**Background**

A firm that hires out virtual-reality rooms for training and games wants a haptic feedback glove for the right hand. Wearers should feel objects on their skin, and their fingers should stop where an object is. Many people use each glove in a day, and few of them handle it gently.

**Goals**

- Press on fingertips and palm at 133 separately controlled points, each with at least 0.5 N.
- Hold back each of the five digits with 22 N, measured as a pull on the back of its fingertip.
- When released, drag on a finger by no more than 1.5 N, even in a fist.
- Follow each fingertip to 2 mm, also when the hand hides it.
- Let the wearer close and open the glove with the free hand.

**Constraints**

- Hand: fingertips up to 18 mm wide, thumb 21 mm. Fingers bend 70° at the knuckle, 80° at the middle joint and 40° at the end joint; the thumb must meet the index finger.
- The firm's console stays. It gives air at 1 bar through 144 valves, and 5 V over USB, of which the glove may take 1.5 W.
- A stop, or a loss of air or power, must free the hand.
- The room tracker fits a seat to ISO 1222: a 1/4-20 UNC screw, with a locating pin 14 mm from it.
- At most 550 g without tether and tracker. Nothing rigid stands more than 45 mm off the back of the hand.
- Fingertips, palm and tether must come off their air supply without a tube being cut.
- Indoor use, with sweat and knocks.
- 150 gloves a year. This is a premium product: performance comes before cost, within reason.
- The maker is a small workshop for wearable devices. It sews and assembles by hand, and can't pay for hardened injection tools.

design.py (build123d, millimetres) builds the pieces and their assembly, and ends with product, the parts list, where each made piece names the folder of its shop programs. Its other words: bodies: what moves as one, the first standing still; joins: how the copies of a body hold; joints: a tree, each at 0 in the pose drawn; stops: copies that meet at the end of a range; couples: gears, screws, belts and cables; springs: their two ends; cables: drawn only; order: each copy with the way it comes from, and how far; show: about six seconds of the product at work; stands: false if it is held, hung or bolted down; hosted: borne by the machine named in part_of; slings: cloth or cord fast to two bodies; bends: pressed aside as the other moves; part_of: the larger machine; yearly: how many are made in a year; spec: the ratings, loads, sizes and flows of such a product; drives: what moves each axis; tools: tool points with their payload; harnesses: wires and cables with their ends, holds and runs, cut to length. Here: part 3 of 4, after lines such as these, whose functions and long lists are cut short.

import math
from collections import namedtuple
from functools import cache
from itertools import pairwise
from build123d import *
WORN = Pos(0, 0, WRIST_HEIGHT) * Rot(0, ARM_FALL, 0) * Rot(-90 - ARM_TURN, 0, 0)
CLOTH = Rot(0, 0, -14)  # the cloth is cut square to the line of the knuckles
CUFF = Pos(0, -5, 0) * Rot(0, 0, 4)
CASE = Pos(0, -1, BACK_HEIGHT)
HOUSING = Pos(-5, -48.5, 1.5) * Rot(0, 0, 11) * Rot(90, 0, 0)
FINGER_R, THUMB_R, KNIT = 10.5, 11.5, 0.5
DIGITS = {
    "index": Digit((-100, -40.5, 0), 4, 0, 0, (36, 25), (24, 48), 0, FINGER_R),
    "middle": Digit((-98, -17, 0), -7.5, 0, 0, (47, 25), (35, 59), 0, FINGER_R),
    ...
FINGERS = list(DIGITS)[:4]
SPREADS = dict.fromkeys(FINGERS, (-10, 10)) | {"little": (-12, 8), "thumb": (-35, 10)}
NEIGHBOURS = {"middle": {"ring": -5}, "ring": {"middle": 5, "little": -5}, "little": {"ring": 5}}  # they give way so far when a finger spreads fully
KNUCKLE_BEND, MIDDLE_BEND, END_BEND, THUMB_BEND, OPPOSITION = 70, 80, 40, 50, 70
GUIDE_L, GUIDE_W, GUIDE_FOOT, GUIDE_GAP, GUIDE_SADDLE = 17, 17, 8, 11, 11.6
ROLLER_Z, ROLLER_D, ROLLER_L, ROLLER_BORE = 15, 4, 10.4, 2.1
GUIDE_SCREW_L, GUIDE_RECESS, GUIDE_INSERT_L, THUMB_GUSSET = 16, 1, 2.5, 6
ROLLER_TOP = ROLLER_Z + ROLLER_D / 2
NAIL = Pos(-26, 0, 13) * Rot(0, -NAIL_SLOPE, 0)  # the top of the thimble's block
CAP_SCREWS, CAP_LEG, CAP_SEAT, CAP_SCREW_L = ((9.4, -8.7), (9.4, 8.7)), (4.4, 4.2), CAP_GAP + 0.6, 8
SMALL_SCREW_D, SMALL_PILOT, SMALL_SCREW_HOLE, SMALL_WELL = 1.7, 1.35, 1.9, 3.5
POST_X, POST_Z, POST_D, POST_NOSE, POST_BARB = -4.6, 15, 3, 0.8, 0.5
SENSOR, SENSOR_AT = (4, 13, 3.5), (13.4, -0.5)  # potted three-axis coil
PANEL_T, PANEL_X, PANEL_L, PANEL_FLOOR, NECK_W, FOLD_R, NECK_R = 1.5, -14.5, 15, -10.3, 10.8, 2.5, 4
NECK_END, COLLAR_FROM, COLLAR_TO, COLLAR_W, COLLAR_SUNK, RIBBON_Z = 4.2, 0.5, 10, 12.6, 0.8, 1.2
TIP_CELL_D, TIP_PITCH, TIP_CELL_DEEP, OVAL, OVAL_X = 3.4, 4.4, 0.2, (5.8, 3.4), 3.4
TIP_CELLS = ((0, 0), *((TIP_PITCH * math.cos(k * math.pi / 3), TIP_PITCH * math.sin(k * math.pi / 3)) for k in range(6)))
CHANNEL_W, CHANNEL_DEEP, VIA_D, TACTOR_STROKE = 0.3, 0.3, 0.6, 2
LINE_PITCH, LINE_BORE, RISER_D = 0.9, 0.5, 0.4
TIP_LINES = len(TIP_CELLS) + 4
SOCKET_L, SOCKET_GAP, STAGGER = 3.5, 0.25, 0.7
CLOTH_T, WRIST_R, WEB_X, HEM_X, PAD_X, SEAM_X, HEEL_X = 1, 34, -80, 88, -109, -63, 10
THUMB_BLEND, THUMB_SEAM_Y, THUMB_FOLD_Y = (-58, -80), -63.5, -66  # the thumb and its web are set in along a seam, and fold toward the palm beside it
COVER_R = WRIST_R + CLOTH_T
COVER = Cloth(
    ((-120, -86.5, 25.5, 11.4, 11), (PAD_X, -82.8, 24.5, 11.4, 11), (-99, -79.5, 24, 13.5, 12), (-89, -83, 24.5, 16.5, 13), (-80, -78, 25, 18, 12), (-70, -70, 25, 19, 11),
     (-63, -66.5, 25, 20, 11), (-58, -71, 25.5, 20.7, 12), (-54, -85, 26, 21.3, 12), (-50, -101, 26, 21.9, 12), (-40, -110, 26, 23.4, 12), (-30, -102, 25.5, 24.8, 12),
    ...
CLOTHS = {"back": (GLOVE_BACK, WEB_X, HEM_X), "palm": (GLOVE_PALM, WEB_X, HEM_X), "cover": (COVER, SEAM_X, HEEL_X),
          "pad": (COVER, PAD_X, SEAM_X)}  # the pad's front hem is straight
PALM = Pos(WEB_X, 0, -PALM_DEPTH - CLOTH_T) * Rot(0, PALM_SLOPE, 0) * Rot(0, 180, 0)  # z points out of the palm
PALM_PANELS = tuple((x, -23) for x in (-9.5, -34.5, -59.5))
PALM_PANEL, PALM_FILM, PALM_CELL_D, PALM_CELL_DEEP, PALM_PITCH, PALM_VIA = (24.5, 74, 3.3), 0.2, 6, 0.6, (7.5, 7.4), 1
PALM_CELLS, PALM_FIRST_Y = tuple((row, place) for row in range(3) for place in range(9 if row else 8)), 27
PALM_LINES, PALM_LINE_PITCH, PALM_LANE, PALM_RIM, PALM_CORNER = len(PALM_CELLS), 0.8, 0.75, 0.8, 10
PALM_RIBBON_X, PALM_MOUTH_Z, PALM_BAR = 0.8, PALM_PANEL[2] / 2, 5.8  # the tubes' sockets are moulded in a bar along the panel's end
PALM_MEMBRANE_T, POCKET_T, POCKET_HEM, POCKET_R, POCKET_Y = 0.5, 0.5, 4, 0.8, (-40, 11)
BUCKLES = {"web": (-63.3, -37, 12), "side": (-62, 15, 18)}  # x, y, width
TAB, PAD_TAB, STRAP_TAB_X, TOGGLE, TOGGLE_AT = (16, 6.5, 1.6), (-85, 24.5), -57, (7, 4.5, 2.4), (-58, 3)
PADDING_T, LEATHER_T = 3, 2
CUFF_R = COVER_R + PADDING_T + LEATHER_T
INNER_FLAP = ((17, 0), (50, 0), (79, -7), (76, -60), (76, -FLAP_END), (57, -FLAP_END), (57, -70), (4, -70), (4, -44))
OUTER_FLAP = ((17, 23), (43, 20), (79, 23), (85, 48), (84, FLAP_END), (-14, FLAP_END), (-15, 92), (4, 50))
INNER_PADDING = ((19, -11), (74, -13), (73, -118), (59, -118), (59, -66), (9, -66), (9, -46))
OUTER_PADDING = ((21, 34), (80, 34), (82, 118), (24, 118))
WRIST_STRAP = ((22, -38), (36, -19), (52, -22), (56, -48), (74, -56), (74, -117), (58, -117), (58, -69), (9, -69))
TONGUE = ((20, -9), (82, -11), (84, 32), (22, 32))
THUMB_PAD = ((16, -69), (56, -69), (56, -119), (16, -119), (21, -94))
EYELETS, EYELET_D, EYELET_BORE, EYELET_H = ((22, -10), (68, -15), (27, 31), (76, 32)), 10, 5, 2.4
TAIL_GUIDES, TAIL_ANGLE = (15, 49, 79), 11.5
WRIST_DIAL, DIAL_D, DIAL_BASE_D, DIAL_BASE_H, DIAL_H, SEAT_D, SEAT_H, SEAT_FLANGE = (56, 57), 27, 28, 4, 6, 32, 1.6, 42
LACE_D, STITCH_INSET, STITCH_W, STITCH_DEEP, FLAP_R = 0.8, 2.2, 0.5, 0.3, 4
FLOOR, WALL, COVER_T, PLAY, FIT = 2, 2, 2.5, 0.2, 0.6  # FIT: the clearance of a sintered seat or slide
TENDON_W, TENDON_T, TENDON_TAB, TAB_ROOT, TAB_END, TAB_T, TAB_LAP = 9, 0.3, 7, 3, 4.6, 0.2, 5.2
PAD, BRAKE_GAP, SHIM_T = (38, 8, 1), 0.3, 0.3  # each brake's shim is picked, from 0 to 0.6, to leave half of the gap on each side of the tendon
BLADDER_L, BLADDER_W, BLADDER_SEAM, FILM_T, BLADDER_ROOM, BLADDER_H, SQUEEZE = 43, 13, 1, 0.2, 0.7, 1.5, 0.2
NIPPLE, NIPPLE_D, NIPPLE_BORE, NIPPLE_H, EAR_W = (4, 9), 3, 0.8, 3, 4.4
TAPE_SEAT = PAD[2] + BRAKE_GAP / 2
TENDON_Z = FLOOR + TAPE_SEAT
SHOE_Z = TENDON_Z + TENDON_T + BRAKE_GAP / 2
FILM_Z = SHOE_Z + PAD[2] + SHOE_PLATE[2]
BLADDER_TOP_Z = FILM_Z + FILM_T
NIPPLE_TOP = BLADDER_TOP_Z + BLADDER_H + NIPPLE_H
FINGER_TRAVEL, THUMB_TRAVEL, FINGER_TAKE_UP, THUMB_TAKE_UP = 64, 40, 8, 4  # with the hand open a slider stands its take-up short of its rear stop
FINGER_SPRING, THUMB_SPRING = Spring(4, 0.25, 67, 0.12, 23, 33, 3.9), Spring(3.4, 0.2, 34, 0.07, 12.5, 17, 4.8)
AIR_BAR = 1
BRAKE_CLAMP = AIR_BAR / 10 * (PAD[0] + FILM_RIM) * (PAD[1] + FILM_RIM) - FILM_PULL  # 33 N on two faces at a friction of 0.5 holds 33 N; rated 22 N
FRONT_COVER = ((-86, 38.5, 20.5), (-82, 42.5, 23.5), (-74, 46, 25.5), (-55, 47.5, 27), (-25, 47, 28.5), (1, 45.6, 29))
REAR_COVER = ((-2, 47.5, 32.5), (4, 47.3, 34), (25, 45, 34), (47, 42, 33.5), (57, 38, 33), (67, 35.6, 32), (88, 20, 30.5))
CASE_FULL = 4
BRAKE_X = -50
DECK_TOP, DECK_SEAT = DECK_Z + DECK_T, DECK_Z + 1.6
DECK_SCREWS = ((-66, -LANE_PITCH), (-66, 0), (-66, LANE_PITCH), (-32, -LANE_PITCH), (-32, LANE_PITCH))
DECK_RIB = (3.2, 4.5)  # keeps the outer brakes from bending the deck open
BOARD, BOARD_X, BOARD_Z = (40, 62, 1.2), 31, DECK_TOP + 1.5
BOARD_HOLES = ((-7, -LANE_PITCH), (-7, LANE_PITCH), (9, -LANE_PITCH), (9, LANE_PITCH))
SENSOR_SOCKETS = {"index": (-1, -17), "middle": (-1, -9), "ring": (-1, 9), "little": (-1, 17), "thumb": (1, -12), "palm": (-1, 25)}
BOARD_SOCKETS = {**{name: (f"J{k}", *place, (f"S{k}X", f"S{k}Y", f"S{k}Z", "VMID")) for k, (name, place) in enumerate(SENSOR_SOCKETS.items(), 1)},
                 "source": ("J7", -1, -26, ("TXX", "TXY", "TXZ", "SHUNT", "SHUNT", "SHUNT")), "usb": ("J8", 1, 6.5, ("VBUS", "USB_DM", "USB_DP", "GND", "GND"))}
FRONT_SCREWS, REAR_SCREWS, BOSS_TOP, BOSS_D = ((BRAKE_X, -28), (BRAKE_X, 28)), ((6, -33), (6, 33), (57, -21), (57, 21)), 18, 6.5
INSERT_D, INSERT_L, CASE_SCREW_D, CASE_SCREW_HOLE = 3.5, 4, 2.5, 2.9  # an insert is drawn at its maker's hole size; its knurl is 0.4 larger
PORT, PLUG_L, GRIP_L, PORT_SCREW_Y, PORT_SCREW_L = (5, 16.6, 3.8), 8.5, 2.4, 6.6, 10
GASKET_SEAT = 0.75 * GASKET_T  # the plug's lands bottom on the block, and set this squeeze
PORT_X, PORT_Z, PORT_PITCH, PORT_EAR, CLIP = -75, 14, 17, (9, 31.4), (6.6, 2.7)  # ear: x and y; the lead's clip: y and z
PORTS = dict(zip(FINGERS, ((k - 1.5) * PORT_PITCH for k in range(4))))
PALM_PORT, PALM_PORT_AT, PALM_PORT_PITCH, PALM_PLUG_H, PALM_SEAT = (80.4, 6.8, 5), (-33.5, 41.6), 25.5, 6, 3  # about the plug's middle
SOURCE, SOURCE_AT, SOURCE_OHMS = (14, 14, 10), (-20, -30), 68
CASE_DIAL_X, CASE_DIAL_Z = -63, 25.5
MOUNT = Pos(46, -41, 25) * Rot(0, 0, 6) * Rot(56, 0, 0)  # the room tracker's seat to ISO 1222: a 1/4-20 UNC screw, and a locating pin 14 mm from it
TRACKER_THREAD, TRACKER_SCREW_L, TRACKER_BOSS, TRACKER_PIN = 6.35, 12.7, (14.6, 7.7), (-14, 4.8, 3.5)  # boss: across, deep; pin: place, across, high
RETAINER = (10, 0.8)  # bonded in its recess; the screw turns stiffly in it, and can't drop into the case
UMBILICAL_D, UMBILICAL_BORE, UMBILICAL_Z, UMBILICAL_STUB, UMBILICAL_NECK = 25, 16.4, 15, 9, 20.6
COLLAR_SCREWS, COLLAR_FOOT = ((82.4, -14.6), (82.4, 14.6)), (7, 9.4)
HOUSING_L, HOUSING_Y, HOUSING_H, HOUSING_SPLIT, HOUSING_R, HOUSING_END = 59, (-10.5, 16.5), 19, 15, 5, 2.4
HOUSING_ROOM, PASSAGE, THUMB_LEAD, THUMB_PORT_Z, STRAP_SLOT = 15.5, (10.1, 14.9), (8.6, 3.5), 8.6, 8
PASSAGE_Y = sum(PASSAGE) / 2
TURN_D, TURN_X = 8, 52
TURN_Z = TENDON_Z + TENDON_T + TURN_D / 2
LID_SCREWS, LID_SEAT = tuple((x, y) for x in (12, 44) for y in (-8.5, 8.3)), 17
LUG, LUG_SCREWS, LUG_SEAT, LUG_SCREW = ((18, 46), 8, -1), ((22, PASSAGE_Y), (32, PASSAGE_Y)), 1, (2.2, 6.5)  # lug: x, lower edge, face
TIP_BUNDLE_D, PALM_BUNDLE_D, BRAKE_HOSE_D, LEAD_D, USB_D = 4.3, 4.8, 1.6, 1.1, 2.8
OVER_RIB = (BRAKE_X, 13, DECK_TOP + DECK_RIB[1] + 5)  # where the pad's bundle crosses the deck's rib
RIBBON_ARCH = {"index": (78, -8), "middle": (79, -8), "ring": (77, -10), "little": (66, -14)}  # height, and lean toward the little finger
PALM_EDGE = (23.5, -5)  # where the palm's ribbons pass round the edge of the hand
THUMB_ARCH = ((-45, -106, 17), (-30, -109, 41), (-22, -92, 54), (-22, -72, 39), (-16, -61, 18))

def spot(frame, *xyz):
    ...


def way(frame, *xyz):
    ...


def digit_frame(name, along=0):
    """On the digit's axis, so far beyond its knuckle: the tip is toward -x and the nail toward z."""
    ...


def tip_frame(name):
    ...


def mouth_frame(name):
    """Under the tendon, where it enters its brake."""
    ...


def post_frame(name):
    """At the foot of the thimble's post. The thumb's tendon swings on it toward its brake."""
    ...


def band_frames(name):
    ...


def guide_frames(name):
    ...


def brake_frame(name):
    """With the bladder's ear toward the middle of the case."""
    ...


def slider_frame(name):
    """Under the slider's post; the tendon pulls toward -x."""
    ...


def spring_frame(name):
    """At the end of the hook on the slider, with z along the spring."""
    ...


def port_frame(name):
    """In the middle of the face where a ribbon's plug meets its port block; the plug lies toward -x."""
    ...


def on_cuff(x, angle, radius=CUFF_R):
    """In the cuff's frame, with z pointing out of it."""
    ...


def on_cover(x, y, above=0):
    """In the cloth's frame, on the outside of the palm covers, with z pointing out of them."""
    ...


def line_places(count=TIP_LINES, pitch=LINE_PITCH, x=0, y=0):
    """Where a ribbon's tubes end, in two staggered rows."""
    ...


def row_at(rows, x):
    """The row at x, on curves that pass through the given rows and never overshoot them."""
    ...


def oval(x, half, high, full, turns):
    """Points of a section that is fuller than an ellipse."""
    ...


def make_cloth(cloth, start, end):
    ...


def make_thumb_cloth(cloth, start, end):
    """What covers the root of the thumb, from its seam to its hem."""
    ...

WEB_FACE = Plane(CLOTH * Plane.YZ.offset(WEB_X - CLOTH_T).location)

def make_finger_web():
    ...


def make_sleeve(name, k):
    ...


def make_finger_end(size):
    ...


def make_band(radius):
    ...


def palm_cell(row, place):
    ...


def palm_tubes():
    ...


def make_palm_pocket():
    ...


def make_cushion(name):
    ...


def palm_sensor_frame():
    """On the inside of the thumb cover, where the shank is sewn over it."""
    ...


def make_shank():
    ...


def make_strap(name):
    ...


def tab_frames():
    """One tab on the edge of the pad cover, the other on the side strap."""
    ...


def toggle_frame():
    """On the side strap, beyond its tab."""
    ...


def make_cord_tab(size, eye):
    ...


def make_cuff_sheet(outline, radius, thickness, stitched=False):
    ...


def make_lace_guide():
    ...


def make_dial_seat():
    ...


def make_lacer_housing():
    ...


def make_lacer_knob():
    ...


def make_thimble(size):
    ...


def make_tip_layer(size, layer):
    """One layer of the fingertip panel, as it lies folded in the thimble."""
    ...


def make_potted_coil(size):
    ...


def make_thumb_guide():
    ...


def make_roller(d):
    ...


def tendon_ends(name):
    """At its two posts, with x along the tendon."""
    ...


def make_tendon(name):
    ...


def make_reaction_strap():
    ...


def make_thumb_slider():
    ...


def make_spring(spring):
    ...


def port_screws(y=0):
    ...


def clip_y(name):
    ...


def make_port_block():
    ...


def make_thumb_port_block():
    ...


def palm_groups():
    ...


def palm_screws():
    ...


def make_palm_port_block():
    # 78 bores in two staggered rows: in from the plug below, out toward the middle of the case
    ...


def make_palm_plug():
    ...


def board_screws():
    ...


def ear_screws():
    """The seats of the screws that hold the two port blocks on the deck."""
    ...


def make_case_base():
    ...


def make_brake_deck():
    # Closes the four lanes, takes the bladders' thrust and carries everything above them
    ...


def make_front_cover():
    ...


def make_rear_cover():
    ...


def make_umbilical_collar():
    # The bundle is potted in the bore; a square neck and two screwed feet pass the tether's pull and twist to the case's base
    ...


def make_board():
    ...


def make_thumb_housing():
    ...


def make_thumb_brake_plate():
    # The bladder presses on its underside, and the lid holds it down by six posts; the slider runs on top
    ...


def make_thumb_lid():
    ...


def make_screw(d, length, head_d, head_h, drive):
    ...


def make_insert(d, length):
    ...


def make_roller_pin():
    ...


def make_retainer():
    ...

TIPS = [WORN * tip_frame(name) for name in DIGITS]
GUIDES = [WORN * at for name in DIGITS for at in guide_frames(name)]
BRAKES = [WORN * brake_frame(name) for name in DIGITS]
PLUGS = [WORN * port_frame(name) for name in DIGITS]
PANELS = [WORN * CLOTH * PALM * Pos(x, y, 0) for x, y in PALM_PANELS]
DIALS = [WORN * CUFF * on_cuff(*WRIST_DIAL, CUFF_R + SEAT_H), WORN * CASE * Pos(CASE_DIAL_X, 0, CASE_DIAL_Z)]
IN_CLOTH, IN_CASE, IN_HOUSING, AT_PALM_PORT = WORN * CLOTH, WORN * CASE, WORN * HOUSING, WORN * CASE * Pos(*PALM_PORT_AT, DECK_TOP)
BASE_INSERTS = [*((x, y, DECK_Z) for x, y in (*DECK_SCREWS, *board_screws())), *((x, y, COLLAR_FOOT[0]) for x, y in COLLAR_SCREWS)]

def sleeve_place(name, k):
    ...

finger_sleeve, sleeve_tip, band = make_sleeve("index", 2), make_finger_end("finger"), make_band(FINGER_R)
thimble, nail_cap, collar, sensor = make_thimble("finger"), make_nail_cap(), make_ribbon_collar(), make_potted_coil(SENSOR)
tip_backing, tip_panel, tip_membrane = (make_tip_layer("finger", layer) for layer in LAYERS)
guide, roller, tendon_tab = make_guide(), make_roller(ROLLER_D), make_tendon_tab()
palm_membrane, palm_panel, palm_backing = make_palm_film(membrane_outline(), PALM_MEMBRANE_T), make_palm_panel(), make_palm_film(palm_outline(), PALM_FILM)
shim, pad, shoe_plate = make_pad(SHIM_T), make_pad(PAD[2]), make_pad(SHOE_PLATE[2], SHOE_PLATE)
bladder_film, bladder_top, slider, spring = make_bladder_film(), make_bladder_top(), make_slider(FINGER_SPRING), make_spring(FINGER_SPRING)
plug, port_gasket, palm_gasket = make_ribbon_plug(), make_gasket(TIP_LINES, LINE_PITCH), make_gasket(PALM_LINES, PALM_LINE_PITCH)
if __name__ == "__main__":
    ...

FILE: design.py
    cord_tab, lace_guide, lacer_housing, lacer_knob = make_cord_tab(TAB, TAB[0] / 4), make_lace_guide(), make_lacer_housing(), make_lacer_knob()
    short_screw, cap_screw, port_screw = (make_screw(SMALL_SCREW_D, length, 3.2, 1.4, "cross") for length in (6, CAP_SCREW_L, PORT_SCREW_L))
    case_screw, board_screw = make_screw(CASE_SCREW_D, 6, 5, 2.1, "cross"), make_screw(CASE_SCREW_D, 8, 5, 2.1, "cross")
    guide_screw, lug_screw = make_screw(2, GUIDE_SCREW_L, 3.8, 1.3, "slot"), make_screw(*LUG_SCREW, 4.2, 1.8, "cross")
    insert, guide_insert = make_insert(CASE_SCREW_D, INSERT_L), make_insert(2, GUIDE_INSERT_L)
    assembly = Compound(children=[
        IN_CLOTH * make_cloth(*CLOTHS["back"]),  # Glove back-1
        IN_CLOTH * make_cloth(*CLOTHS["palm"]),  # Glove palm-1
        IN_CLOTH * make_thumb_cloth(*CLOTHS["back"]),  # Thumb root back-1
        IN_CLOTH * make_thumb_cloth(*CLOTHS["palm"]),  # Thumb root palm-1
        WORN * WEB_FACE.location * make_finger_web(),  # Finger web-1
        IN_CLOTH * make_cloth(*CLOTHS["pad"]),  # Pad cover-1
        IN_CLOTH * make_cloth(*CLOTHS["cover"]),  # Thumb cover-1
        IN_CLOTH * make_thumb_cloth(*CLOTHS["cover"]),  # Thumb root cover-1
        *[at * palm_membrane for at in PANELS],  # Palm membrane
        *[at * palm_panel for at in PANELS],  # Palm panel
        *[at * Pos(0, 0, PALM_PANEL[2]) * palm_backing for at in PANELS],  # Palm backing
        IN_CLOTH * PALM * make_palm_pocket(),  # Palm pocket-1
        IN_CLOTH * make_cushion("pad"),  # Pad cushion-1
        IN_CLOTH * make_cushion("thumb"),  # Thumb cushion-1
        WORN * palm_sensor_frame() * sensor,  # Palm sensor-1
        IN_CLOTH * make_shank(),  # Shank-1
        IN_CLOTH * Pos(BUCKLES["web"][0], 0, 0) * make_strap("web"),  # Web strap-1
        IN_CLOTH * Pos(BUCKLES["side"][0], 0, 0) * make_strap("side"),  # Side strap-1
        *[IN_CLOTH * at * cord_tab for at in tab_frames()],  # Cord tab
        IN_CLOTH * toggle_frame() * make_cord_tab(TOGGLE, 0),  # Cord toggle-1
        WORN * CUFF * make_cuff_sheet(INNER_PADDING, COVER_R, PADDING_T),  # Inner padding-1
        WORN * CUFF * make_cuff_sheet(OUTER_PADDING, COVER_R, PADDING_T),  # Outer padding-1
        WORN * CUFF * make_cuff_sheet(INNER_FLAP, CUFF_R - LEATHER_T, LEATHER_T, stitched=True),  # Inner cuff flap-1
        WORN * CUFF * make_cuff_sheet(OUTER_FLAP, CUFF_R - LEATHER_T, LEATHER_T, stitched=True),  # Outer cuff flap-1
        WORN * CUFF * make_cuff_sheet(WRIST_STRAP, CUFF_R, LEATHER_T, stitched=True),  # Wrist strap-1
        WORN * CUFF * make_cuff_sheet(THUMB_PAD, COVER_R, CLOTH_T),  # Thumb pad-1
        WORN * CUFF * make_cuff_sheet(TONGUE, COVER_R, CLOTH_T, stitched=True),  # Cuff tongue-1
        *[WORN * CUFF * on_cuff(*at) * lace_guide for at in EYELETS],  # Lace guide
        WORN * CUFF * on_cuff(*WRIST_DIAL) * make_dial_seat(),  # Dial seat-1
        *[at * lacer_housing for at in DIALS],  # Lacer housing
        *[at * Pos(0, 0, DIAL_BASE_H) * lacer_knob for at in DIALS],  # Lacer knob
        sleeve_place("index", 0) * make_sleeve("index", 0),  # Index gusset-1
        sleeve_place("middle", 0) * make_sleeve("middle", 0),  # Middle gusset-1
        sleeve_place("ring", 0) * make_sleeve("ring", 0),  # Ring gusset-1
        sleeve_place("little", 0) * make_sleeve("little", 0),  # Little gusset-1
        sleeve_place("thumb", 0) * make_sleeve("thumb", 0),  # Thumb gusset-1
        sleeve_place("index", 1) * make_sleeve("index", 1),  # Index sleeve root-1
        sleeve_place("middle", 1) * make_sleeve("middle", 1),  # Middle sleeve root-1
        sleeve_place("ring", 1) * make_sleeve("ring", 1),  # Ring sleeve root-1
        sleeve_place("little", 1) * make_sleeve("little", 1),  # Little sleeve root-1
        *[sleeve_place(name, 2) * finger_sleeve for name in FINGERS[:3]],  # Finger sleeve
        sleeve_place("little", 2) * make_sleeve("little", 2),  # Little sleeve-1
        sleeve_place("thumb", 1) * make_sleeve("thumb", 1),  # Thumb sleeve-1
        *[at * sleeve_tip for at in TIPS[:-1]],  # Sleeve tip
        TIPS[-1] * make_finger_end("thumb"),  # Thumb sleeve tip-1
        *[at * band for at in GUIDES[:-1]],  # Guide band
        WORN * band_frames("thumb")[0] * make_band(THUMB_R),  # Thumb band-1
        *[at * guide for at in GUIDES[:-1]],  # Tendon guide
        GUIDES[-1] * make_thumb_guide(),  # Thumb guide-1
        *[at * Pos(0, ROLLER_L / 2, ROLLER_Z) * Rot(90, 0, 0) * roller for at in GUIDES],  # Guide roller
        *[at * Pos(0, GUIDE_RECESS - GUIDE_W / 2, ROLLER_Z) * Rot(90, 0, 0) * guide_screw for at in GUIDES],  # Guide screw
        *[at * Pos(0, GUIDE_W / 2, ROLLER_Z) * Rot(-90, 0, 0) * guide_insert for at in GUIDES],  # Guide insert
        *[at * thimble for at in TIPS[:-1]],  # Thimble
        *[at * tip_backing for at in TIPS[:-1]],  # Tip backing
        *[at * tip_panel for at in TIPS[:-1]],  # Tip panel
        *[at * tip_membrane for at in TIPS[:-1]],  # Tip membrane
        TIPS[-1] * make_thimble("thumb"),  # Thumb thimble-1
        TIPS[-1] * make_tip_layer("thumb", "backing"),  # Thumb tip backing-1
        TIPS[-1] * make_tip_layer("thumb", "channels"),  # Thumb tip panel-1
        TIPS[-1] * make_tip_layer("thumb", "membrane"),  # Thumb tip membrane-1
        *[at * NAIL * collar for at in TIPS],  # Ribbon collar

        *[at * NAIL * Pos(*SENSOR_AT, -SENSOR[2]) * sensor for at in TIPS],  # Sensor coil
        *[at * NAIL * nail_cap for at in TIPS],  # Nail cap
        *[at * NAIL * Pos(x, y, CAP_SEAT) * cap_screw for at in TIPS for x, y in CAP_SCREWS],  # Cap screw
        WORN * make_tendon("index"),  # Index tendon-1
        WORN * make_tendon("middle"),  # Middle tendon-1
        WORN * make_tendon("ring"),  # Ring tendon-1
        WORN * make_tendon("little"),  # Little tendon-1
        WORN * make_tendon("thumb"),  # Thumb tendon-1
        *[WORN * at * Pos(0, 0, TENDON_T) * tendon_tab for name in DIGITS for at in tendon_ends(name)],  # Tendon tab
        WORN * make_reaction_strap(),  # Reaction strap-1
        *[at * Pos(0, 0, FLOOR - SHIM_T) * shim for at in BRAKES],  # Brake shim
        *[at * Pos(0, 0, z) * pad for z in (FLOOR, SHOE_Z) for at in BRAKES],  # Friction pad
        *[at * Pos(0, 0, SHOE_Z + PAD[2]) * shoe_plate for at in BRAKES],  # Shoe plate
        *[at * Pos(0, 0, FILM_Z) * bladder_film for at in BRAKES],  # Bladder film
        *[at * Pos(0, 0, BLADDER_TOP_Z) * bladder_top for at in BRAKES],  # Bladder top
        *[WORN * slider_frame(name) * slider for name in FINGERS],  # Slider
        WORN * slider_frame("thumb") * make_thumb_slider(),  # Thumb slider-1
        *[WORN * spring_frame(name) * spring for name in FINGERS],  # Return spring
        WORN * spring_frame("thumb") * make_spring(THUMB_SPRING),  # Thumb spring-1
        *[at * plug for at in PLUGS],  # Ribbon plug
        *[at * Plane.YZ.offset(-GASKET_SEAT).location * port_gasket for at in PLUGS],  # Port gasket
        *[at * Plane.YZ.offset(PORT[0]).location * Pos(place) * port_screw for at in PLUGS for place in port_screws()],  # Port screw
        IN_CASE * Pos(PORT_X, 0, PORT_Z) * make_port_block(),  # Port block-1
        PLUGS[-1] * make_thumb_port_block(),  # Thumb port block-1
        AT_PALM_PORT * make_palm_port_block(),  # Palm port block-1
        AT_PALM_PORT * make_palm_plug(),  # Palm plug-1
        *[AT_PALM_PORT * Pos(x, 0, -GASKET_SEAT) * palm_gasket for x in palm_groups()],  # Palm gasket
        *[AT_PALM_PORT * Pos(x, y, PALM_SEAT) * cap_screw for x, y in palm_screws()],  # Palm port screw
        *[IN_CASE * Pos(place) * short_screw for place in ear_screws()],  # Block screw
        IN_CASE * make_case_base(),  # Case base-1
        IN_CASE * make_brake_deck(),  # Brake deck-1
        IN_CASE * make_front_cover(),  # Front cover-1
        IN_CASE * make_rear_cover(),  # Rear cover-1
        IN_CASE * Pos(REAR_COVER[-1][0], 0, UMBILICAL_Z) * Plane.YZ.location * make_umbilical_collar(),  # Umbilical collar-1
        IN_CASE * MOUNT * Pos(0, 0, -TRACKER_BOSS[1]) * Rot(180, 0, 0) * make_screw(TRACKER_THREAD, TRACKER_SCREW_L, 12.5, 3.7, "cross"),  # Tracker screw-1
        IN_CASE * MOUNT * Pos(0, 0, -RETAINER[1] - PLAY) * make_retainer(),  # Screw retainer-1
        IN_CASE * Pos(BOARD_X, 0, BOARD_Z) * make_board(),  # Sensor board-1
        IN_CASE * Pos(*SOURCE_AT, DECK_TOP) * make_potted_coil(SOURCE),  # Field source-1
        *[IN_CASE * Pos(place) * insert for place in BASE_INSERTS],  # Base insert
        *[IN_CASE * Pos(x, y, BOSS_TOP) * insert for x, y in FRONT_SCREWS + REAR_SCREWS],  # Deck insert
        *[IN_CASE * Pos(x, y, DECK_SEAT) * case_screw for x, y in DECK_SCREWS],  # Deck screw
        *[IN_CASE * Pos(x, y, COLLAR_FOOT[1]) * case_screw for x, y in COLLAR_SCREWS],  # Collar screw
        *[IN_CASE * Pos(x, y, BOARD_Z + BOARD[2]) * board_screw for x, y in board_screws()],  # Board screw
        *[IN_CASE * Pos(x, y, BOSS_TOP + WALL) * case_screw for x, y in FRONT_SCREWS + REAR_SCREWS],  # Cover screw
        IN_HOUSING * make_thumb_housing(),  # Thumb housing-1
        IN_HOUSING * make_thumb_brake_plate(),  # Thumb brake plate-1
        IN_HOUSING * make_thumb_lid(),  # Thumb lid-1
        IN_HOUSING * Pos(TURN_X, ROLLER_L / 2, TURN_Z) * Rot(90, 0, 0) * make_roller(TURN_D),  # Return roller-1
        IN_HOUSING * Pos(TURN_X, HOUSING_Y[0], TURN_Z) * Rot(-90, 0, 0) * make_roller_pin(),  # Roller pin-1
        *[IN_HOUSING * Pos(x, y, LUG_SEAT) * lug_screw for x, y in LUG_SCREWS],  # Housing screw
        *[IN_HOUSING * Pos(x, y, LID_SEAT) * short_screw for x, y in LID_SCREWS],  # Lid screw
    ])


# ================================================================ product
def at(frame, *xyz):
    return list(spot(WORN * frame, *xyz))


def to(frame, *xyz):
    return list(way(WORN * frame, *xyz).normalized())


def copies(piece, count, first=1):
    return [f"{piece}-{k}" for k in range(first, first + count)]


def made(material, finish, *names, **more):
    return {name: {"folder": name.lower().replace(" ", "_"), "material": material, "finish": finish, **more} for name in names}


def put(names, frame, *xyz, travel=40):
    return {"put": [names] if isinstance(names, str) else names, "from": to(frame, *xyz), "travel": travel}


def threaded(*names):
    return {"put": list(names), "in_place": "threaded"}


def group(name, first, *steps):
    return {"group": name, "steps": [{"put": [first]}, *steps]}


def own(piece, name):
    """A digit's copy of a piece that the thumb has in a size of its own."""
    return f"Thumb {piece.lower()}-1" if name == "thumb" else f"{piece}-{NUMBER[name]}"


NUMBER = {name: k + 1 for k, name in enumerate(DIGITS)}
SLEEVES = {name: [f"{name.title()} gusset-1", f"{name.title()} sleeve root-1", f"Finger sleeve-{k}"] for name, k in NUMBER.items()}
SLEEVES["little"][2:], SLEEVES["thumb"][1:] = ["Little sleeve-1"], ["Thumb sleeve-1"]
BANDS, CHEEKS = [*copies("Guide band", 8), "Thumb band-1"], [*copies("Tendon guide", 8), "Thumb guide-1"]
PALM_ZONES = ("pad", "hollow", "heel")
TIP_FORCE = round(AIR_BAR / 10 * (len(TIP_CELLS) * math.pi * TIP_CELL_D ** 2 / 4 + 4 * 0.9 * OVAL[0] * OVAL[1]))
PALM_FORCE = round(AIR_BAR / 10 * PALM_LINES * math.pi * PALM_CELL_D ** 2 / 4)
BRAKE_SWING, BRAKE_TORQUE = round(math.degrees(BRAKE_GAP / PAD[0]), 2), round(BRAKE_CLAMP * PAD[0] / 2000, 2)
NYLON, KNITTED = "#2f3033 plastic", "#262628 fabric"

bodies, joins, joints, stops, couples, drives, springs, slings, cables = {"hand": ["Glove back-1"]}, [], [], [], [], [], [], [], []
digit_steps, brake_steps, plug_steps, cap_steps, pressed = [], {}, {}, [], []

# The thumb opposes with its metacarpal, about the seam along which its root is set into the glove.
bodies["thumb metacarpal"] = [f"Thumb root {cloth}-1" for cloth in ("back", "palm", "cover")]
joints.append({"name": "thumb opposition", "type": "hinge", "on": "hand", "moves": "thumb metacarpal", "at": at(CLOTH, -40, THUMB_FOLD_Y, 0), "axis": to(CLOTH, 1, 0, 0),
               "range": [0, OPPOSITION], "flexes": "Thumb root back-1", "holds_by": "hand"})
slings += [[copy, "hand", "thumb metacarpal"] for copy in bodies["thumb metacarpal"][1:]]

for name, digit in DIGITS.items():
    k, tip, brake, slide, port, sleeves = NUMBER[name], tip_frame(name), brake_frame(name), slider_frame(name), port_frame(name), SLEEVES[name]
    thumb, tendon, root = name == "thumb", f"{name.title()} tendon-1", digit_frame(name)
    shell, liner, backing, panel, membrane, runner = (own(piece, name) for piece in ("Thimble", "Sleeve tip", "Tip backing", "Tip panel", "Tip membrane", "Slider"))
    front_tab, rear_tab = copies("Tendon tab", 2, 2 * k - 1)

    # The digit bends where its cloth bends; the wearer moves it. The thumb spreads about its knuckle, and the wrist has no axis
    links = [f"{name} {link}" for link in (("root", "first link", "tip") if thumb else ("root", "first link", "second link", "tip"))]
    bends = {"knuckle": (0, THUMB_BEND), "end joint": (0, THUMB_BEND)} if thumb else {
        "knuckle": (0, KNUCKLE_BEND - digit.droop), "middle joint": (0, MIDDLE_BEND), "end joint": (-digit.bend, END_BEND - digit.bend)}
    bodies.update({link: sleeves[:-1][i:i + 1] for i, link in enumerate(links)})
    joints.append({"name": f"{name} spread", "type": "hinge", "on": "thumb metacarpal" if thumb else "hand", "moves": links[0], "at": at(root, 0, 0, 0),
                   "axis": to(root, 0, 0, 1), "range": SPREADS[name], "flexes": sleeves[0], "holds_by": "hand",
                   "after": {f"{other} spread": angle for other, angle in NEIGHBOURS.get(name, {}).items()}})
    for i, (joint, reach) in reversed(list(enumerate(bends.items()))):
        joints.append({"name": f"{name} {joint}", "type": "hinge", "on": links[i], "moves": links[i + 1], "at": at(root, -sum(digit.bones[:i]), 0, 0),
                       "axis": to(root, 0, -1, 0), "range": reach, "flexes": sleeves[-1 if i else 1], "holds_by": "hand"})
    joins += [[a, b, "sew"] for a, b in pairwise(["Thumb root back-1" if thumb else "Finger web-1", *sleeves, liner, shell])]
    pressed.append([sleeves[-1], shell])
    digit_steps += [put(sleeve, root, -1, 0, 0) for sleeve in (*sleeves, liner)]
    for g, (link, frame, seat) in enumerate(zip(links[1:], guide_frames(name), band_frames(name)), 2 * k - 1):
        strap, cheeks, wheel, axle, nut = BANDS[g - 1], CHEEKS[g - 1], f"Guide roller-{g}", f"Guide screw-{g}", f"Guide insert-{g}"
        bodies[link] += [strap, cheeks, wheel, axle, nut]
        joins += [[strap, sleeve, "sew"] for sleeve in sleeves[links.index(link):]]
        joins += [[strap, cheeks, "sew"],  # the thread goes through the guide's tunnel and round its floor
                  [nut, cheeks, "press"]]  # knurled and melted in, and its screw is thread-locked
        pressed += [[cloth, piece] for cloth in (tendon, "Thumb root cover-1" if thumb else "Pad cover-1") for piece in (cheeks, wheel, axle, nut)]
        digit_steps += [put(strap, seat, 0, 0, 1), group(f"guide {g}", cheeks, put(nut, frame, 0, 1, 0), put(wheel, frame, 1, 0, 0), put(axle, frame, 0, -1, 0)),
                        put(f"@guide {g}", seat, 0, 0, 1)]

    # Fingertip. The silicone layers are plasma-bonded, without adhesive, and each cell is leak-tested through its plug.
    bodies[links[-1]] += [sleeves[-1], liner, shell, backing, panel, front_tab, *copies("Cap screw", 2, 2 * k - 1),
                          *(f"{piece}-{k}" for piece in ("Ribbon collar", "Sensor coil", "Nail cap"))]
    bodies[f"{name} tactors"] = [membrane]
    joins += [[backing, shell, "snap"], [panel, backing, "glue"], [membrane, panel, "glue"], [f"Sensor coil-{k}", shell, "glue"],
              [f"Port gasket-{k}", f"Ribbon plug-{k}", "glue"]]
    joints.append({"name": f"{name} tactors", "type": "slide", "on": links[-1], "moves": f"{name} tactors", "at": at(tip, PANEL_X, 0, PANEL_FLOOR + PANEL_T),
                   "axis": to(tip, 0, 0, 1), "range": [0, TACTOR_STROKE], "flexes": membrane, "holds_by": "load"})
    drives.append({"joint": f"{name} tactors", "by": [panel, membrane], "rated": TIP_FORCE, "peak": TIP_FORCE, "speed": 100})
    # The three layers are bonded and then threaded through the thimble's window as one
    digit_steps += [group(f"{name} thimble", shell, put(f"Sensor coil-{k}", tip * NAIL, 0, 0, 1), *map(threaded, (backing, panel, membrane)),
                          put(f"Ribbon collar-{k}", tip * NAIL, 0, 0, 1)), put(f"@{name} thimble", tip, -1, 0, 0, travel=30)]
    cap_steps += [put(f"Nail cap-{k}", tip * NAIL, 0, 0, 1), put(copies("Cap screw", 2, 2 * k - 1), tip * NAIL, 0, 0, 1)]
    plug_steps[name] = [group(f"{name} plug", f"Ribbon plug-{k}", put(f"Port gasket-{k}", port, 1, 0, 0)),
                        put(f"@{name} plug", port, -1, 0, 0), put(copies("Port screw", 2, 2 * k - 1), port, 1, 0, 0)]

    # Tendon and brake. Air in the bladder closes the brake; the finger draws the tendon out and the spring takes it back.
    travel, take_up, coil = (THUMB_TRAVEL, THUMB_TAKE_UP, THUMB_SPRING) if thumb else (FINGER_TRAVEL, FINGER_TAKE_UP, FINGER_SPRING)
    draw = travel - take_up
    channel, plate, spring_copy = ("Thumb housing-1", "Thumb brake plate-1", "Thumb spring-1") if thumb else ("Case base-1", "Brake deck-1", f"Return spring-{k}")
    shoe, film, bladder = f"Friction pad-{k + len(DIGITS)}", f"Bladder film-{k}", f"Bladder top-{k}"
    bodies[f"{name} slider"], bodies[f"{name} shoe"] = [runner, tendon, rear_tab], [shoe, f"Shoe plate-{k}", film]
    joins += [[front_tab, tendon, "glue"], [rear_tab, tendon, "glue"], [front_tab, shell, "snap"], [rear_tab, runner, "snap"],
              *([a, b, "glue"] for stack in ((channel, f"Brake shim-{k}", f"Friction pad-{k}"), (shoe, f"Shoe plate-{k}", film, bladder)) for a, b in pairwise(stack))]
    joints += [{"name": f"{name} tendon", "type": "slide", "on": "hand", "moves": f"{name} slider", "at": at(slide, 0, 0, TAPE_SEAT), "axis": to(slide, -1, 0, 0),
                "range": [-take_up, draw]},
               {"name": f"{name} brake", "type": "hinge", "on": "hand", "moves": f"{name} shoe", "at": at(brake, PAD[0] / 2, 0, FILM_Z + FILM_T / 2),
                "axis": to(brake, 0, -1, 0), "range": [0, BRAKE_SWING], "flexes": film}]
    stops += [{"joint": f"{name} tendon", "at": -take_up, "between": [runner, plate if thumb else channel]},
              {"joint": f"{name} tendon", "at": draw, "between": [runner, channel]}]
    drives.append({"joint": f"{name} brake", "by": [bladder, film], "rated": BRAKE_TORQUE, "peak": BRAKE_TORQUE, "speed": 30})
    couples.append({"follows": f"{name} tendon", "drive": f"{name} knuckle", "ratio": draw / bends["knuckle"][1], "cable": True})
    springs.append({"copy": spring_copy, "from": ["hand", at(spring_frame(name), 0, 0, coil.fitted)], "to": [f"{name} slider", at(spring_frame(name), 0, 0, 0)]})
    slings.append([tendon, "hand", links[-1]])  # fast to its slider, and only guided by the hand's brake
    line = [(links[-1], post_frame(name) * Pos(POST_D, 0, 0)), *((link, frame * Pos(0, 0, ROLLER_TOP)) for link, frame in reversed(list(zip(links[1:], guide_frames(name))))),
            ("hand", mouth_frame(name)), *(("hand", HOUSING * Pos(TURN_X, 0, TURN_Z) * Rot(0, turn, 0) * Pos(0, 0, TENDON_Z - TURN_Z)) for turn in (0, 180) if thumb),
            (f"{name} slider", slide * Pos(-POST_D / 2, 0, TAPE_SEAT))]
    cables.append({"d": TENDON_T, "finish": "black plastic",  # the tendon's line of pull
                   "through": [[body, at(frame, 0, 0, TENDON_T / 2), to(frame, 1, 0, 0)] for body, frame in line]})
    brake_steps[name] = {"shim": put(f"Brake shim-{k}", brake, 0, 0, 1), "pad": put(f"Friction pad-{k}", brake, 0, 0, 1), "slider": put(runner, brake, 0, 0, 1),
                         "laminate": group(f"{name} tape", tendon, put(front_tab, tip, 0, 0, 1), put(rear_tab, slide, 0, 0, 1)),
                         "tendon": put(f"@{name} tape", slide, 0, 0, 1, travel=5) | threaded(f"@{name} tape"), "spring": put(spring_copy, brake, 0, 0, 1),
                         "bond": group(f"{name} bladder", film, put(bladder, brake, 0, 0, 1), put(f"Shoe plate-{k}", brake, 0, 0, -1), put(shoe, brake, 0, 0, -1)),
                         "bladder": put(f"@{name} bladder", brake, 0, 0, 1)}

palm_steps = []
for k, (zone, (x, y)) in enumerate(zip(PALM_ZONES, PALM_PANELS), 1):
    frame, membrane, panel = CLOTH * PALM * Pos(x, y, 0), f"Palm membrane-{k}", f"Palm panel-{k}"
    bodies[f"{zone} tactors"] = [membrane]
    joins += [[membrane, panel, "glue"], [f"Palm backing-{k}", panel, "glue"], [f"Palm gasket-{k}", "Palm plug-1", "glue"],
              [panel, "Glove palm-1", "sew"]]  # tacked through its two eyes, inside the pocket
    joints.append({"name": f"{zone} tactors", "type": "slide", "on": "hand", "moves": f"{zone} tactors", "at": at(frame, 0, 0, 0), "axis": to(frame, 0, 0, -1),
                   "range": [0, TACTOR_STROKE], "flexes": membrane, "holds_by": "load"})
    drives.append({"joint": f"{zone} tactors", "by": [panel, membrane], "rated": PALM_FORCE, "peak": PALM_FORCE, "speed": 100})
    palm_steps += [group(f"{zone} panel", panel, put(membrane, frame, 0, 0, -1), put(f"Palm backing-{k}", frame, 0, 0, 1)), put(f"@{zone} panel", frame, 0, 0, 1)]

# The way of the air along the middle line of each kind of port, panel and brake: inlet, outlet, bore
middle_line, (tube_x, tube_z), frame = line_places()[TIP_LINES // 2], palm_tubes()[PALM_LINES // 2], CLOTH * PALM * Pos(PALM_PANELS[0])
passages = [(at(frame, tube_x, (PALM_PANEL[1] - SOCKET_L) / 2, tube_z), at(frame, *palm_cell(*PALM_CELLS[PALM_LINES // 2]), PALM_MEMBRANE_T + PALM_CELL_DEEP / 2), CHANNEL_W)]
for tip, port, brake in ((tip_frame(name), port_frame(name), brake_frame(name)) for name in ("index", "thumb")):
    passages += [(at(port, PORT[0] - SOCKET_L / 2, *middle_line), at(port, -GASKET_SEAT - SOCKET_L / 2, *middle_line), LINE_BORE),
                 (at(tip * NAIL * Pos(0, 0, RIBBON_Z), COLLAR_TO - SOCKET_L / 2, *middle_line), at(tip, PANEL_X - TIP_PITCH, 0, PANEL_FLOOR + PANEL_T / 2), CHANNEL_W),
                 (at(brake, *NIPPLE, NIPPLE_TOP - 0.5), at(brake, -15, 0, BLADDER_TOP_Z + BLADDER_ROOM / 2), LINE_BORE)]
flows = [{"of": "air", "bar": AIR_BAR, "in": inlet, "out": outlet, "bore": bore} for inlet, outlet, bore in passages]

DIAL_FRAMES = [WORN.inverse() * place for place in DIALS]
for k, (name, frame) in enumerate(zip(("wrist lacer", "palm lacer"), DIAL_FRAMES), 1):
    bodies[name] = [f"Lacer knob-{k}"]
    joints.append({"name": name, "type": "hinge", "on": "hand", "moves": name, "at": at(frame, 0, 0, DIAL_BASE_H), "axis": to(frame, 0, 0, 1),
                   "holds_by": [f"Lacer knob-{k}", f"Lacer housing-{k}"]})

pressed += [["Pad cushion-1", "Middle sleeve root-1"], ["Palm panel-1", "Little sleeve-1"], ["Palm backing-1", "Little sleeve-1"]]  # closing fingers fold the palm's pad
slings.append(["Reaction strap-1", "hand", "thumb first link"])  # elastic webbing that keeps the guide facing its brake; it carries none of the braking, and is no stop
joins += [[f"{a}-1", f"{b}-1", "sew"] for a, b in (
    ("Glove palm", "Glove back"), ("Finger web", "Glove back"), ("Finger web", "Glove palm"), ("Thumb root back", "Glove back"), ("Thumb root palm", "Glove palm"),
    ("Thumb root palm", "Thumb root back"), ("Palm pocket", "Glove palm"), ("Palm pocket", "Finger web"), ("Thumb cover", "Glove palm"), ("Pad cover", "Thumb cover"),
    ("Thumb root cover", "Thumb cover"), ("Thumb root cover", "Thumb root palm"), ("Shank", "Thumb cover"),
    ("Web strap", "Shank"), ("Side strap", "Shank"), ("Web strap", "Glove back"), ("Side strap", "Case base"), ("Reaction strap", "Thumb guide"),
    ("Inner padding", "Glove palm"), ("Outer padding", "Glove palm"), ("Inner cuff flap", "Inner padding"), ("Outer cuff flap", "Outer padding"),
    ("Wrist strap", "Inner cuff flap"), ("Thumb pad", "Glove palm"), ("Dial seat", "Outer cuff flap"), ("Case base", "Glove back"), ("Cord toggle", "Side strap"),
    ("Case base", "Inner cuff flap"), ("Case base", "Outer cuff flap"), ("Cord tab", "Pad cover"), ("Cuff tongue", "Glove palm"), ("Shank", "Cuff tongue"))]
joins += [[f"{a}-1", f"{b}-1", "glue"] for a, b in (
    ("Pad cushion", "Pad cover"), ("Thumb cushion", "Thumb cover"), ("Palm sensor", "Thumb cover"), ("Lacer housing", "Dial seat"), ("Field source", "Brake deck"),
    ("Reaction strap", "Thumb housing"), ("Roller pin", "Thumb housing"), ("Screw retainer", "Rear cover"))]
joins += [["Cord tab-2", "Side strap-1", "sew"], ["Lacer housing-2", "Front cover-1", "glue"], ["Screw retainer-1", "Tracker screw-1", "press"],
          *([f"Lace guide-{k + 1}", "Inner cuff flap-1" if angle < 0 else "Outer cuff flap-1", "sew"] for k, (_, angle) in enumerate(EYELETS)),
          *([copy, "Case base-1", "press"] for copy in copies("Base insert", len(BASE_INSERTS))),  # inserts are knurled and melted in
          *([copy, "Brake deck-1", "press"] for copy in copies("Deck insert", len(FRONT_SCREWS + REAR_SCREWS)))]

# Supply: air at 1 bar from the console's 144 valves, through the umbilical's 138 lines: 11 to each fingertip, 26 to each palm panel, one to each brake.
# The console's stop switch vents them all, which frees the hand. Power: 5 V, 0.3 A by USB through the umbilical to J8, fused at 0.5 A; 3.3 V, 40 mA from U6.
# Sensors: J1 to J5 the thimbles' coils, J6 the palm's, on screened leads. Field source: J7, three tuned coils, driven in turn by U8 to U10 with 30 mA at 20 kHz.
LENGTHS = {  # the tightest fist takes 165, 171, 162, 135 and 136 mm of ribbon: each keeps 5% of slack, and its lead is longer still
    "index": {"ribbon": 174, "lead": 179, "lead inside": 90, "lines": 95, "brake": 80},
    "middle": {"ribbon": 180, "lead": 187, "lead inside": 90, "lines": 92, "brake": 70},
    "ring": {"ribbon": 171, "lead": 179, "lead inside": 90, "lines": 92, "brake": 78},
    "little": {"ribbon": 142, "lead": 152, "lead inside": 90, "lines": 95, "brake": 85},
    "thumb": {"ribbon": 143, "lead": 160, "lead inside": 113, "lines": 115, "brake": 100},
    "pad": {"ribbon": 48, "lines": 103}, "hollow": {"ribbon": 55, "lines": 71}, "heel": {"ribbon": 60, "lines": 48},
    "palm": {"lead": 110}, "source": {"lead": 24}, "umbilical": {"stub": 17, "trunk": 76, "usb": 36},
}


def end(copy, by, frame, place, out, row=(0, 1, 0)):
    return {"on": copy, "by": by, "at": at(frame, *place), "out": to(frame, *out), "row": to(frame, *row)}


def along(frame, *points):
    return [at(frame, *point) for point in points]


def run(name, start, points, finish):
    owner, _, stretch = name.partition(" ")
    return [start, LENGTHS[owner][stretch], *points, finish]


def ribbon(name, lines, pitch, points, panel, port):
    """Silicone tubes bonded side by side."""
    return {"name": f"{name.title()} air ribbon", "after": "Umbilical collar-1", "ends": {"panel": {**panel, "pitch": pitch}, "port": {**port, "pitch": pitch}},
            "runs": [{"via": run(f"{name} ribbon", "panel", points, "port"), "cover": "bonded"}],
            "cables": [{"kind": "black silicone hose", "d": pitch, "from": "panel", "to": "port"} for _ in range(lines)]}


def lead(name, coil_end, runs, holds=()):
    ref, _, _, nets = BOARD_SOCKETS[name]
    cores = [[net, str(pin), str(pin), colour, 0.08] for pin, (net, colour) in enumerate(zip(nets, ("red", "green", "blue", "black", "brown", "grey")), 1)]
    return {"name": f"{name.title()} coil lead", "after": "Umbilical collar-1", "holds": dict(holds), "runs": runs,
            "ends": {"coil": coil_end, "board": {"board": "Sensor board-1", "ref": ref, "keyed": "by a numbered sleeve on its lead", "fitted_in_place": name == "thumb"}},
            "cables": [{"kind": f"black {len(cores)}x0.03 screened enamelled flex cable", "d": LEAD_D, "from": "coil", "to": "board", "cores": cores}]}


def loop(name, aside):
    """The arch from a thimble over its guides."""
    if name == "thumb":
        return along(Pos(-aside, aside / 3, aside / 2), *THUMB_ARCH)
    high, lean = RIBBON_ARCH[name]
    start, finish = spot(tip_frame(name), 0, aside, 0), spot(port_frame(name), 0, aside, 0)
    return [at(Pos(), start.X + (finish.X - start.X) * t, start.Y + (finish.Y - start.Y) * t + lean * rise, finish.Z + (high - finish.Z) * rise)
            for t, rise in ((0.15, 0.4), (0.45, 1), (0.75, 0.5))]


harnesses = []
umbilical = {"name": "Umbilical", "after": "Umbilical collar-1", "cables": [],
             "ends": {"console": {"by": "open", "at": at(CASE, REAR_COVER[-1][0] + UMBILICAL_STUB + 8, 0, UMBILICAL_Z), "out": to(CASE, -1, 0, 0)},
                      "usb": {"board": "Sensor board-1", "ref": BOARD_SOCKETS["usb"][0]}},
             "holds": {"collar": {"by": "Umbilical collar-1", "at": at(CASE, REAR_COVER[-1][0], 0, UMBILICAL_Z), "along": to(CASE, 1, 0, 0)},
                       "fan": {"at": at(CASE, 16, 0, 23), "along": to(CASE, 1, 0, 0)}},
             "runs": [{"via": run("umbilical stub", "console", [], "collar"), "cover": "braid"}, run("umbilical trunk", "collar", along(CASE, (52, 0, 22.5)), "fan"),
                      run("umbilical usb", "collar", along(CASE, (70, 9, 11)), "usb")]}
umbilical["cables"].append({"kind": "4x0.08 screened USB cable", "d": USB_D, "from": "console", "to": "usb", "cores": [
    [net, str(pin), str(pin), colour, 0.3]  # grey: the screen's drain wire, sleeved
    for pin, (net, colour) in enumerate(zip(BOARD_SOCKETS["usb"][3], ("red", "white", "green", "black", "grey")), 1)]})


def feed(name, kind, d, hold, points, far_end):
    # A bundle's tubes fan out at its end, and each is bonded into its socket without a fitting
    umbilical["ends"][name] = far_end
    umbilical["runs"].append(run(name, hold, points, name))
    umbilical["cables"].append({"kind": f"black {kind}", "d": d, "from": "console", "to": name})


for name, k in NUMBER.items():
    nail, port, thumb = tip_frame(name) * NAIL, port_frame(name), name == "thumb"
    harnesses.append(ribbon(name, TIP_LINES, LINE_PITCH, loop(name, 0),
                            end(f"Ribbon collar-{k}", "fitting", nail, (COLLAR_TO, 0, RIBBON_Z), (1, 0, 0)),
                            end(f"Ribbon plug-{k}", "fitting", port, (-PLUG_L, 0, 0), (-1, 0, 0))))
    lines = end("Thumb port block-1" if thumb else "Port block-1", "fitting", port, (PORT[0], 0, 0), (1, 0, 0))
    nipple = end(f"Bladder top-{k}", "fitting", brake_frame(name), (*NIPPLE, NIPPLE_TOP), (0, 0, 1))
    side = -1 if name in FINGERS[2:] else 1
    coil_end = end(f"Sensor coil-{k}", "lead", nail, (SENSOR_AT[0], SENSOR_AT[1] + side * (SENSOR[1] / 2 + PLAY), 0), (1, 0, 0.6))
    tip_hose, brake_hose = f"silicone hose bundle, {TIP_LINES} lines", "PU hose"
    if thumb:
        y, nipple["exit"] = PASSAGE_Y, to(HOUSING, 1, 1, 0)  # a bought elbow, not drawn, turns the brake's hose into the passage
        feed("thumb lines", tip_hose, TIP_BUNDLE_D, "collar", [*along(CASE, (76, -16, 9), (69, -34, 4)), *along(HOUSING, (HOUSING_L, y, 11), (32, y, 12.5))], lines)
        feed("thumb brake", brake_hose, BRAKE_HOSE_D, "collar", [*along(CASE, (78, -16, 6), (71, -33, 3)), *along(HOUSING, (HOUSING_L, y, 6), (38, y, 8.5))], nipple)
        harnesses.append(lead(name, coil_end, [
            run("thumb lead", "coil", loop(name, 8 * side), "clip"),
            run("thumb lead inside", "clip", [*along(HOUSING, (16, y + 1, 2.8), (26, y + 1.5, 2.8), (36, y + 1.5, 2.8), (HOUSING_L, y, 4)), *along(CASE, (66, -34, 4), (66, -17, 11))], "board")],
            {"clip": {"by": "Thumb housing-1", "at": at(HOUSING, 2, *THUMB_LEAD), "along": to(HOUSING, 1, 0, 0)}}))
    else:
        y, teat = PORTS[name], spot(CASE.inverse() * brake_frame(name), *NIPPLE, 0)
        feed(f"{name} lines", tip_hose, TIP_BUNDLE_D, "fan", along(CASE, (-22, y / 3 + math.copysign(3, y), 21), (BRAKE_X, y * 0.6 + math.copysign(3, y), 18)), lines)
        feed(f"{name} brake", brake_hose, BRAKE_HOSE_D, "fan", along(CASE, (-15, teat.Y / 2, 24), (teat.X + 8, teat.Y * 0.9, 21)), nipple)
        harnesses.append(lead(name, coil_end, [
            run(f"{name} lead", "coil", loop(name, 8 * side), "clip"),
            run(f"{name} lead inside", "clip", along(CASE, (BRAKE_X, SENSOR_SOCKETS[name][1] * 0.85, DECK_TOP + DECK_RIB[1] + 1),
                                                     (-12, SENSOR_SOCKETS[name][1] * 0.85, DECK_TOP + 1)), "board")],
            {"clip": {"by": "Port block-1", "at": at(CASE, PORT_X + PORT[0] / 2, clip_y(name), PORT_Z + CLIP[1]), "along": to(CASE, 1, 0, 0)}}))

for k, (zone, (x, y)) in enumerate(zip(PALM_ZONES, PALM_PANELS)):
    panel, port_x = CLOTH * PALM * Pos(x, y, 0), PALM_PORT_AT[0] + (k - 1) * PALM_PORT_PITCH
    harnesses.append(ribbon(zone, PALM_LINES, PALM_LINE_PITCH, along(CLOTH, (WEB_X - x + 1, *PALM_EDGE)),
                            end(f"Palm panel-{k + 1}", "fitting", panel, (PALM_RIBBON_X, PALM_PANEL[1] / 2, PALM_MOUTH_Z), (0, 1, 0), (-1, 0, 0)),
                            end("Palm plug-1", "fitting", CASE, (port_x, PALM_PORT_AT[1], DECK_TOP - PALM_PLUG_H), (0, 0, -1), (1, 0, 0))))
    feed(f"{zone} lines", f"silicone hose bundle, {PALM_LINES} lines", PALM_BUNDLE_D, "fan", along(CASE, (port_x + 17, 7 + 3 * k, 14 + 2 * k) if k else OVER_RIB),
         end("Palm port block-1", "fitting", CASE, (port_x, PALM_PORT_AT[1] + PORT[2] / 2 - PALM_PORT[1], DECK_TOP + PALM_PORT[2] / 2), (0, -1, 0), (1, 0, 0)))

harnesses += [
    lead("palm", end("Palm sensor-1", "lead", palm_sensor_frame(), (0, -SENSOR[1] / 2, 1), (0, -1, 0), (1, 0, 0)),
         [run("palm lead", "coil", [*along(CLOTH, (-4, 21, -18), (-5, 26.5, -3)), *along(CASE, (8.2, 41.5, 1), (8.2, 40, 13), (1, 25, 15))], "board")]),
    lead("source", end("Field source-1", "lead", CASE, (SOURCE_AT[0] + SOURCE[0] / 2, SOURCE_AT[1] + 3, DECK_TOP + 4), (1, 0, 0)), [run("source lead", "coil", [], "board")]),
    umbilical]

# Laces: the wrist's criss-crosses from its dial through the guides; the case's runs down to the tabs on the palm covers. Cords tie the pad between the fingers.
LACE_R = CUFF_R + LACE_D
lacing = [at(CUFF * on_cuff(x, angle, LACE_R - (angle == TAIL_ANGLE)), 0, 0, 0) for x, angle in (
    EYELETS[2], (TAIL_GUIDES[0], TAIL_ANGLE), EYELETS[0], (TAIL_GUIDES[1] - 5, 1), (TAIL_GUIDES[1], TAIL_ANGLE), (TAIL_GUIDES[1] + 6, 0), EYELETS[1],
    (TAIL_GUIDES[2] - 2, -7), (TAIL_GUIDES[2], TAIL_ANGLE), EYELETS[3])]
spool = [along(DIAL_FRAMES[0] * Rot(0, 0, turn), (DIAL_BASE_D / 2, 0, DIAL_BASE_H - 1), (SEAT_D / 2 + 1, 0, 2)) for turn in (148, 42)]
cables.append({"d": LACE_D, "finish": "grey plastic", "through": [["hand", place] for place in (*spool[0], *lacing, *spool[1][::-1])]})

for frame, toggle in zip(tab_frames(), ([], along(CLOTH * toggle_frame(), (0, 0, TOGGLE[2])))):
    eye = spot(CLOTH * frame, TAB[0] / 4, 0, TAB[2])
    ends = eye.X, CASE_DIAL_X + (eye.X - CASE_DIAL_X) / 4
    over = [oval(u, *(size + LACE_D for size in row_at(FRONT_COVER, u)), CASE_FULL, [turn])[0] for turn in range(0, 73, 12)
            for u in [ends[0] + (ends[1] - ends[0]) * turn / 72]] + [(ends[1], DIAL_BASE_D / 2 - 0.3, CASE_DIAL_Z + DIAL_BASE_H - 1)]
    cables.append({"d": LACE_D, "finish": "grey plastic", "through": [["hand", place] for place in (at(Pos(eye), 0, 0, 0), *toggle, *along(CASE, *over))]})
for (_, (x, y)), _, _ in COVER.folds[:3]:
    cables.append({"d": LACE_D, "finish": "white plastic", "through": [
        ["hand", at(CLOTH * on_cover(x + u, y + v, LACE_D), 0, 0, 0)] for u, v in ((-4.5, 0), (-1, -4), (1.5, 0), (-1, 4), (-4.5, 0.3))]})

UP, DOWN = (CASE, 0, 0, 1), (CASE, 0, 0, -1)
thumb_steps, thumb_plug = brake_steps.pop("thumb"), plug_steps.pop("thumb")
order = [
    {"put": ["Glove back-1"]}, put("Glove palm-1", *DOWN), put("Thumb root back-1", CLOTH, 0, -1, 0), put("Thumb root palm-1", CLOTH, 0, -1, 0),
    put("Finger web-1", CLOTH, -1, 0, 0), *digit_steps, *palm_steps, put("Palm pocket-1", CLOTH * PALM, 0, 0, 1),
    group("thumb cover", "Thumb cover-1", put(["Thumb cushion-1", "Palm sensor-1"], *UP)), put("@thumb cover", *DOWN), threaded("Thumb root cover-1"),
    group("pad cover", "Pad cover-1", put("Pad cushion-1", *UP)), put("@pad cover", *DOWN), put("Cuff tongue-1", *DOWN), put("Shank-1", *DOWN),
    put("Thumb pad-1", CUFF, 0, -1, 0), *(put(f"{piece}-1", CUFF, 0, -1, -0.6) for piece in ("Inner padding", "Inner cuff flap", "Wrist strap")),
    *(put(f"{piece}-1", CUFF, 0, 1, -0.5) for piece in ("Outer padding", "Outer cuff flap", "Dial seat")), put(copies("Lace guide", len(EYELETS)), *DOWN),
    put(["Lacer housing-1", "Lacer knob-1"], DIAL_FRAMES[0], 0, 0, 1),
    group("base", "Case base-1", put(copies("Base insert", len(BASE_INSERTS)), *UP)), put("@base", *UP), threaded("Web strap-1", "Side strap-1"),
    put([*copies("Cord tab", 2), "Cord toggle-1"], CLOTH, 0, 1, -0.5), *(step for steps in brake_steps.values() for step in steps.values()),
    group("deck", "Brake deck-1", put(copies("Deck insert", len(FRONT_SCREWS + REAR_SCREWS)), *UP)), put("@deck", *UP), put(copies("Deck screw", len(DECK_SCREWS)), *UP),
    *(steps[0] for steps in plug_steps.values()), group("finger ports", "Port block-1", *(step for steps in plug_steps.values() for step in steps[1:])),
    group("palm ports", "Palm plug-1", put(copies("Palm gasket", len(PALM_PANELS)), *UP), put("Palm port block-1", *UP), put(copies("Palm port screw", len(palm_screws())), *UP)),
    put("@finger ports", *UP), put("@palm ports", *UP), put(copies("Block screw", len(ear_screws())), *UP),
    put(["Field source-1", "Sensor board-1"], *UP), put(copies("Board screw", len(BOARD_HOLES)), *UP),
    group("thumb brake", "Thumb housing-1", thumb_steps["shim"], thumb_steps["pad"], put("Return roller-1", HOUSING, 0, 0, 1), put("Roller pin-1", HOUSING, 0, -1, 0)),
    put("@thumb brake", HOUSING, 0, 0, 1), put(copies("Housing screw", len(LUG_SCREWS)), HOUSING, 0, 0, 1),
    thumb_plug[0], group("thumb ports", "Thumb port block-1", *thumb_plug[1:]), put("@thumb ports", HOUSING, 0, 0, 1),
    thumb_steps["bond"], thumb_steps["bladder"], put("Thumb brake plate-1", HOUSING, 0, 0, 1), thumb_steps["slider"], threaded("Reaction strap-1"),
    thumb_steps["laminate"], thumb_steps["tendon"], thumb_steps["spring"], put("Umbilical collar-1", *UP), put(copies("Collar screw", len(COLLAR_SCREWS)), *UP),
    *cap_steps, put("Thumb lid-1", HOUSING, 0, 0, 1), put(copies("Lid screw", len(LID_SCREWS)), HOUSING, 0, 0, 1),
    put("Front cover-1", *UP), put(["Lacer housing-2", "Lacer knob-2"], *UP),
    group("rear cover", "Rear cover-1", put("Tracker screw-1", CASE * MOUNT, 0, 0, -1), put("Screw retainer-1", CASE * MOUNT, 0, 0, 1)), put("@rear cover", *UP),
    put(copies("Cover screw", len(FRONT_SCREWS + REAR_SCREWS)), *UP),
]
PINCH = {"thumb opposition": 54, "thumb spread": -20, "thumb knuckle": 25, "thumb end joint": 19,
         "index spread": 4, "index knuckle": 53, "index middle joint": 51, "index end joint": 21}


def grasp(part):
    """The hand spread and closed so far round a ball."""
    angles = lambda name: {"opposition": 30, "knuckle": 20, "end joint": 24} if name == "thumb" else {"knuckle": 24, "middle joint": 42, "end joint": 14}
    return {f"{name} {joint}": part * angle for name, spread in zip(DIGITS, (8, 3, -3, -8, 6)) for joint, angle in (angles(name) | {"spread": spread}).items()}


def touch(part):
    """Brakes closed and tactors filled."""
    return {**{f"{name} brake": part * BRAKE_SWING for name in DIGITS}, **{f"{zone} tactors": part * TACTOR_STROKE for zone in (*DIGITS, *PALM_ZONES)}}


product = {
    "name": "Pneumatic haptic feedback glove, right hand",
    "yearly": 150,
    "pieces": {
        **made("fabric", KNITTED, "Glove back", "Glove palm", "Thumb root back", "Thumb root palm", "Finger web", "Sleeve tip", "Thumb sleeve tip", "Guide band", "Thumb band",
               "Palm pocket", "Thumb pad", "Reaction strap", *dict.fromkeys(copy.rpartition("-")[0] for sleeves in SLEEVES.values() for copy in sleeves)),
        **made("fabric", "#1a1b22 fabric", "Pad cover", "Thumb cover", "Thumb root cover", "Web strap", "Side strap"),
        **made("leather", "#232324 leather", "Inner cuff flap", "Outer cuff flap", "Wrist strap", "Cuff tongue"),
        **made("foam", "black foam", "Inner padding", "Outer padding", "Pad cushion", "Thumb cushion"),
        **made("PA12", NYLON, "Thimble", "Thumb thimble", "Nail cap", "Tendon guide", "Thumb guide", "Slider", "Thumb slider", "Lace guide",
               "Thumb housing", "Thumb brake plate", "Thumb lid", "Brake deck"),
        **made("PA12", "#1c1c1e plastic", "Case base", "Front cover", "Rear cover", "Umbilical collar", "Dial seat"),
        **made("PA12", "#404144 plastic", "Shank"),
        **made("PA12", "#b4b4b0 plastic", "Cord tab", "Cord toggle"),
        **made("resin", "#c9c4b4 plastic", "Port block", "Thumb port block", "Palm port block"),
        **made("resin", NYLON, "Ribbon collar", "Ribbon plug", "Palm plug"),
        **made("silicone", "#3a3c40 rubber", "Tip backing", "Thumb tip backing"),
        **made("silicone", "#b9c2c6 rubber", "Tip panel", "Thumb tip panel", "Palm panel"),
        **made("silicone", "clear", "Palm backing"),
        **made("silicone", "clear", "Tip membrane", "Thumb tip membrane", "Palm membrane", flexible=True),
        **made("fabric", "black fabric", *(f"{name.title()} tendon" for name in DIGITS), flexible=True),  # woven polyester tape
        **made("PET", "black plastic", "Tendon tab", flexible=True),
        **made("rubber NBR", "black rubber", "Friction pad", "Port gasket", "Palm gasket"),
        **made("PET", "clear", "Brake shim"),
        **made("PC", "clear", "Shoe plate"),
        **made("rubber NBR", "black rubber", "Bladder film", "Bladder top", flexible=True),
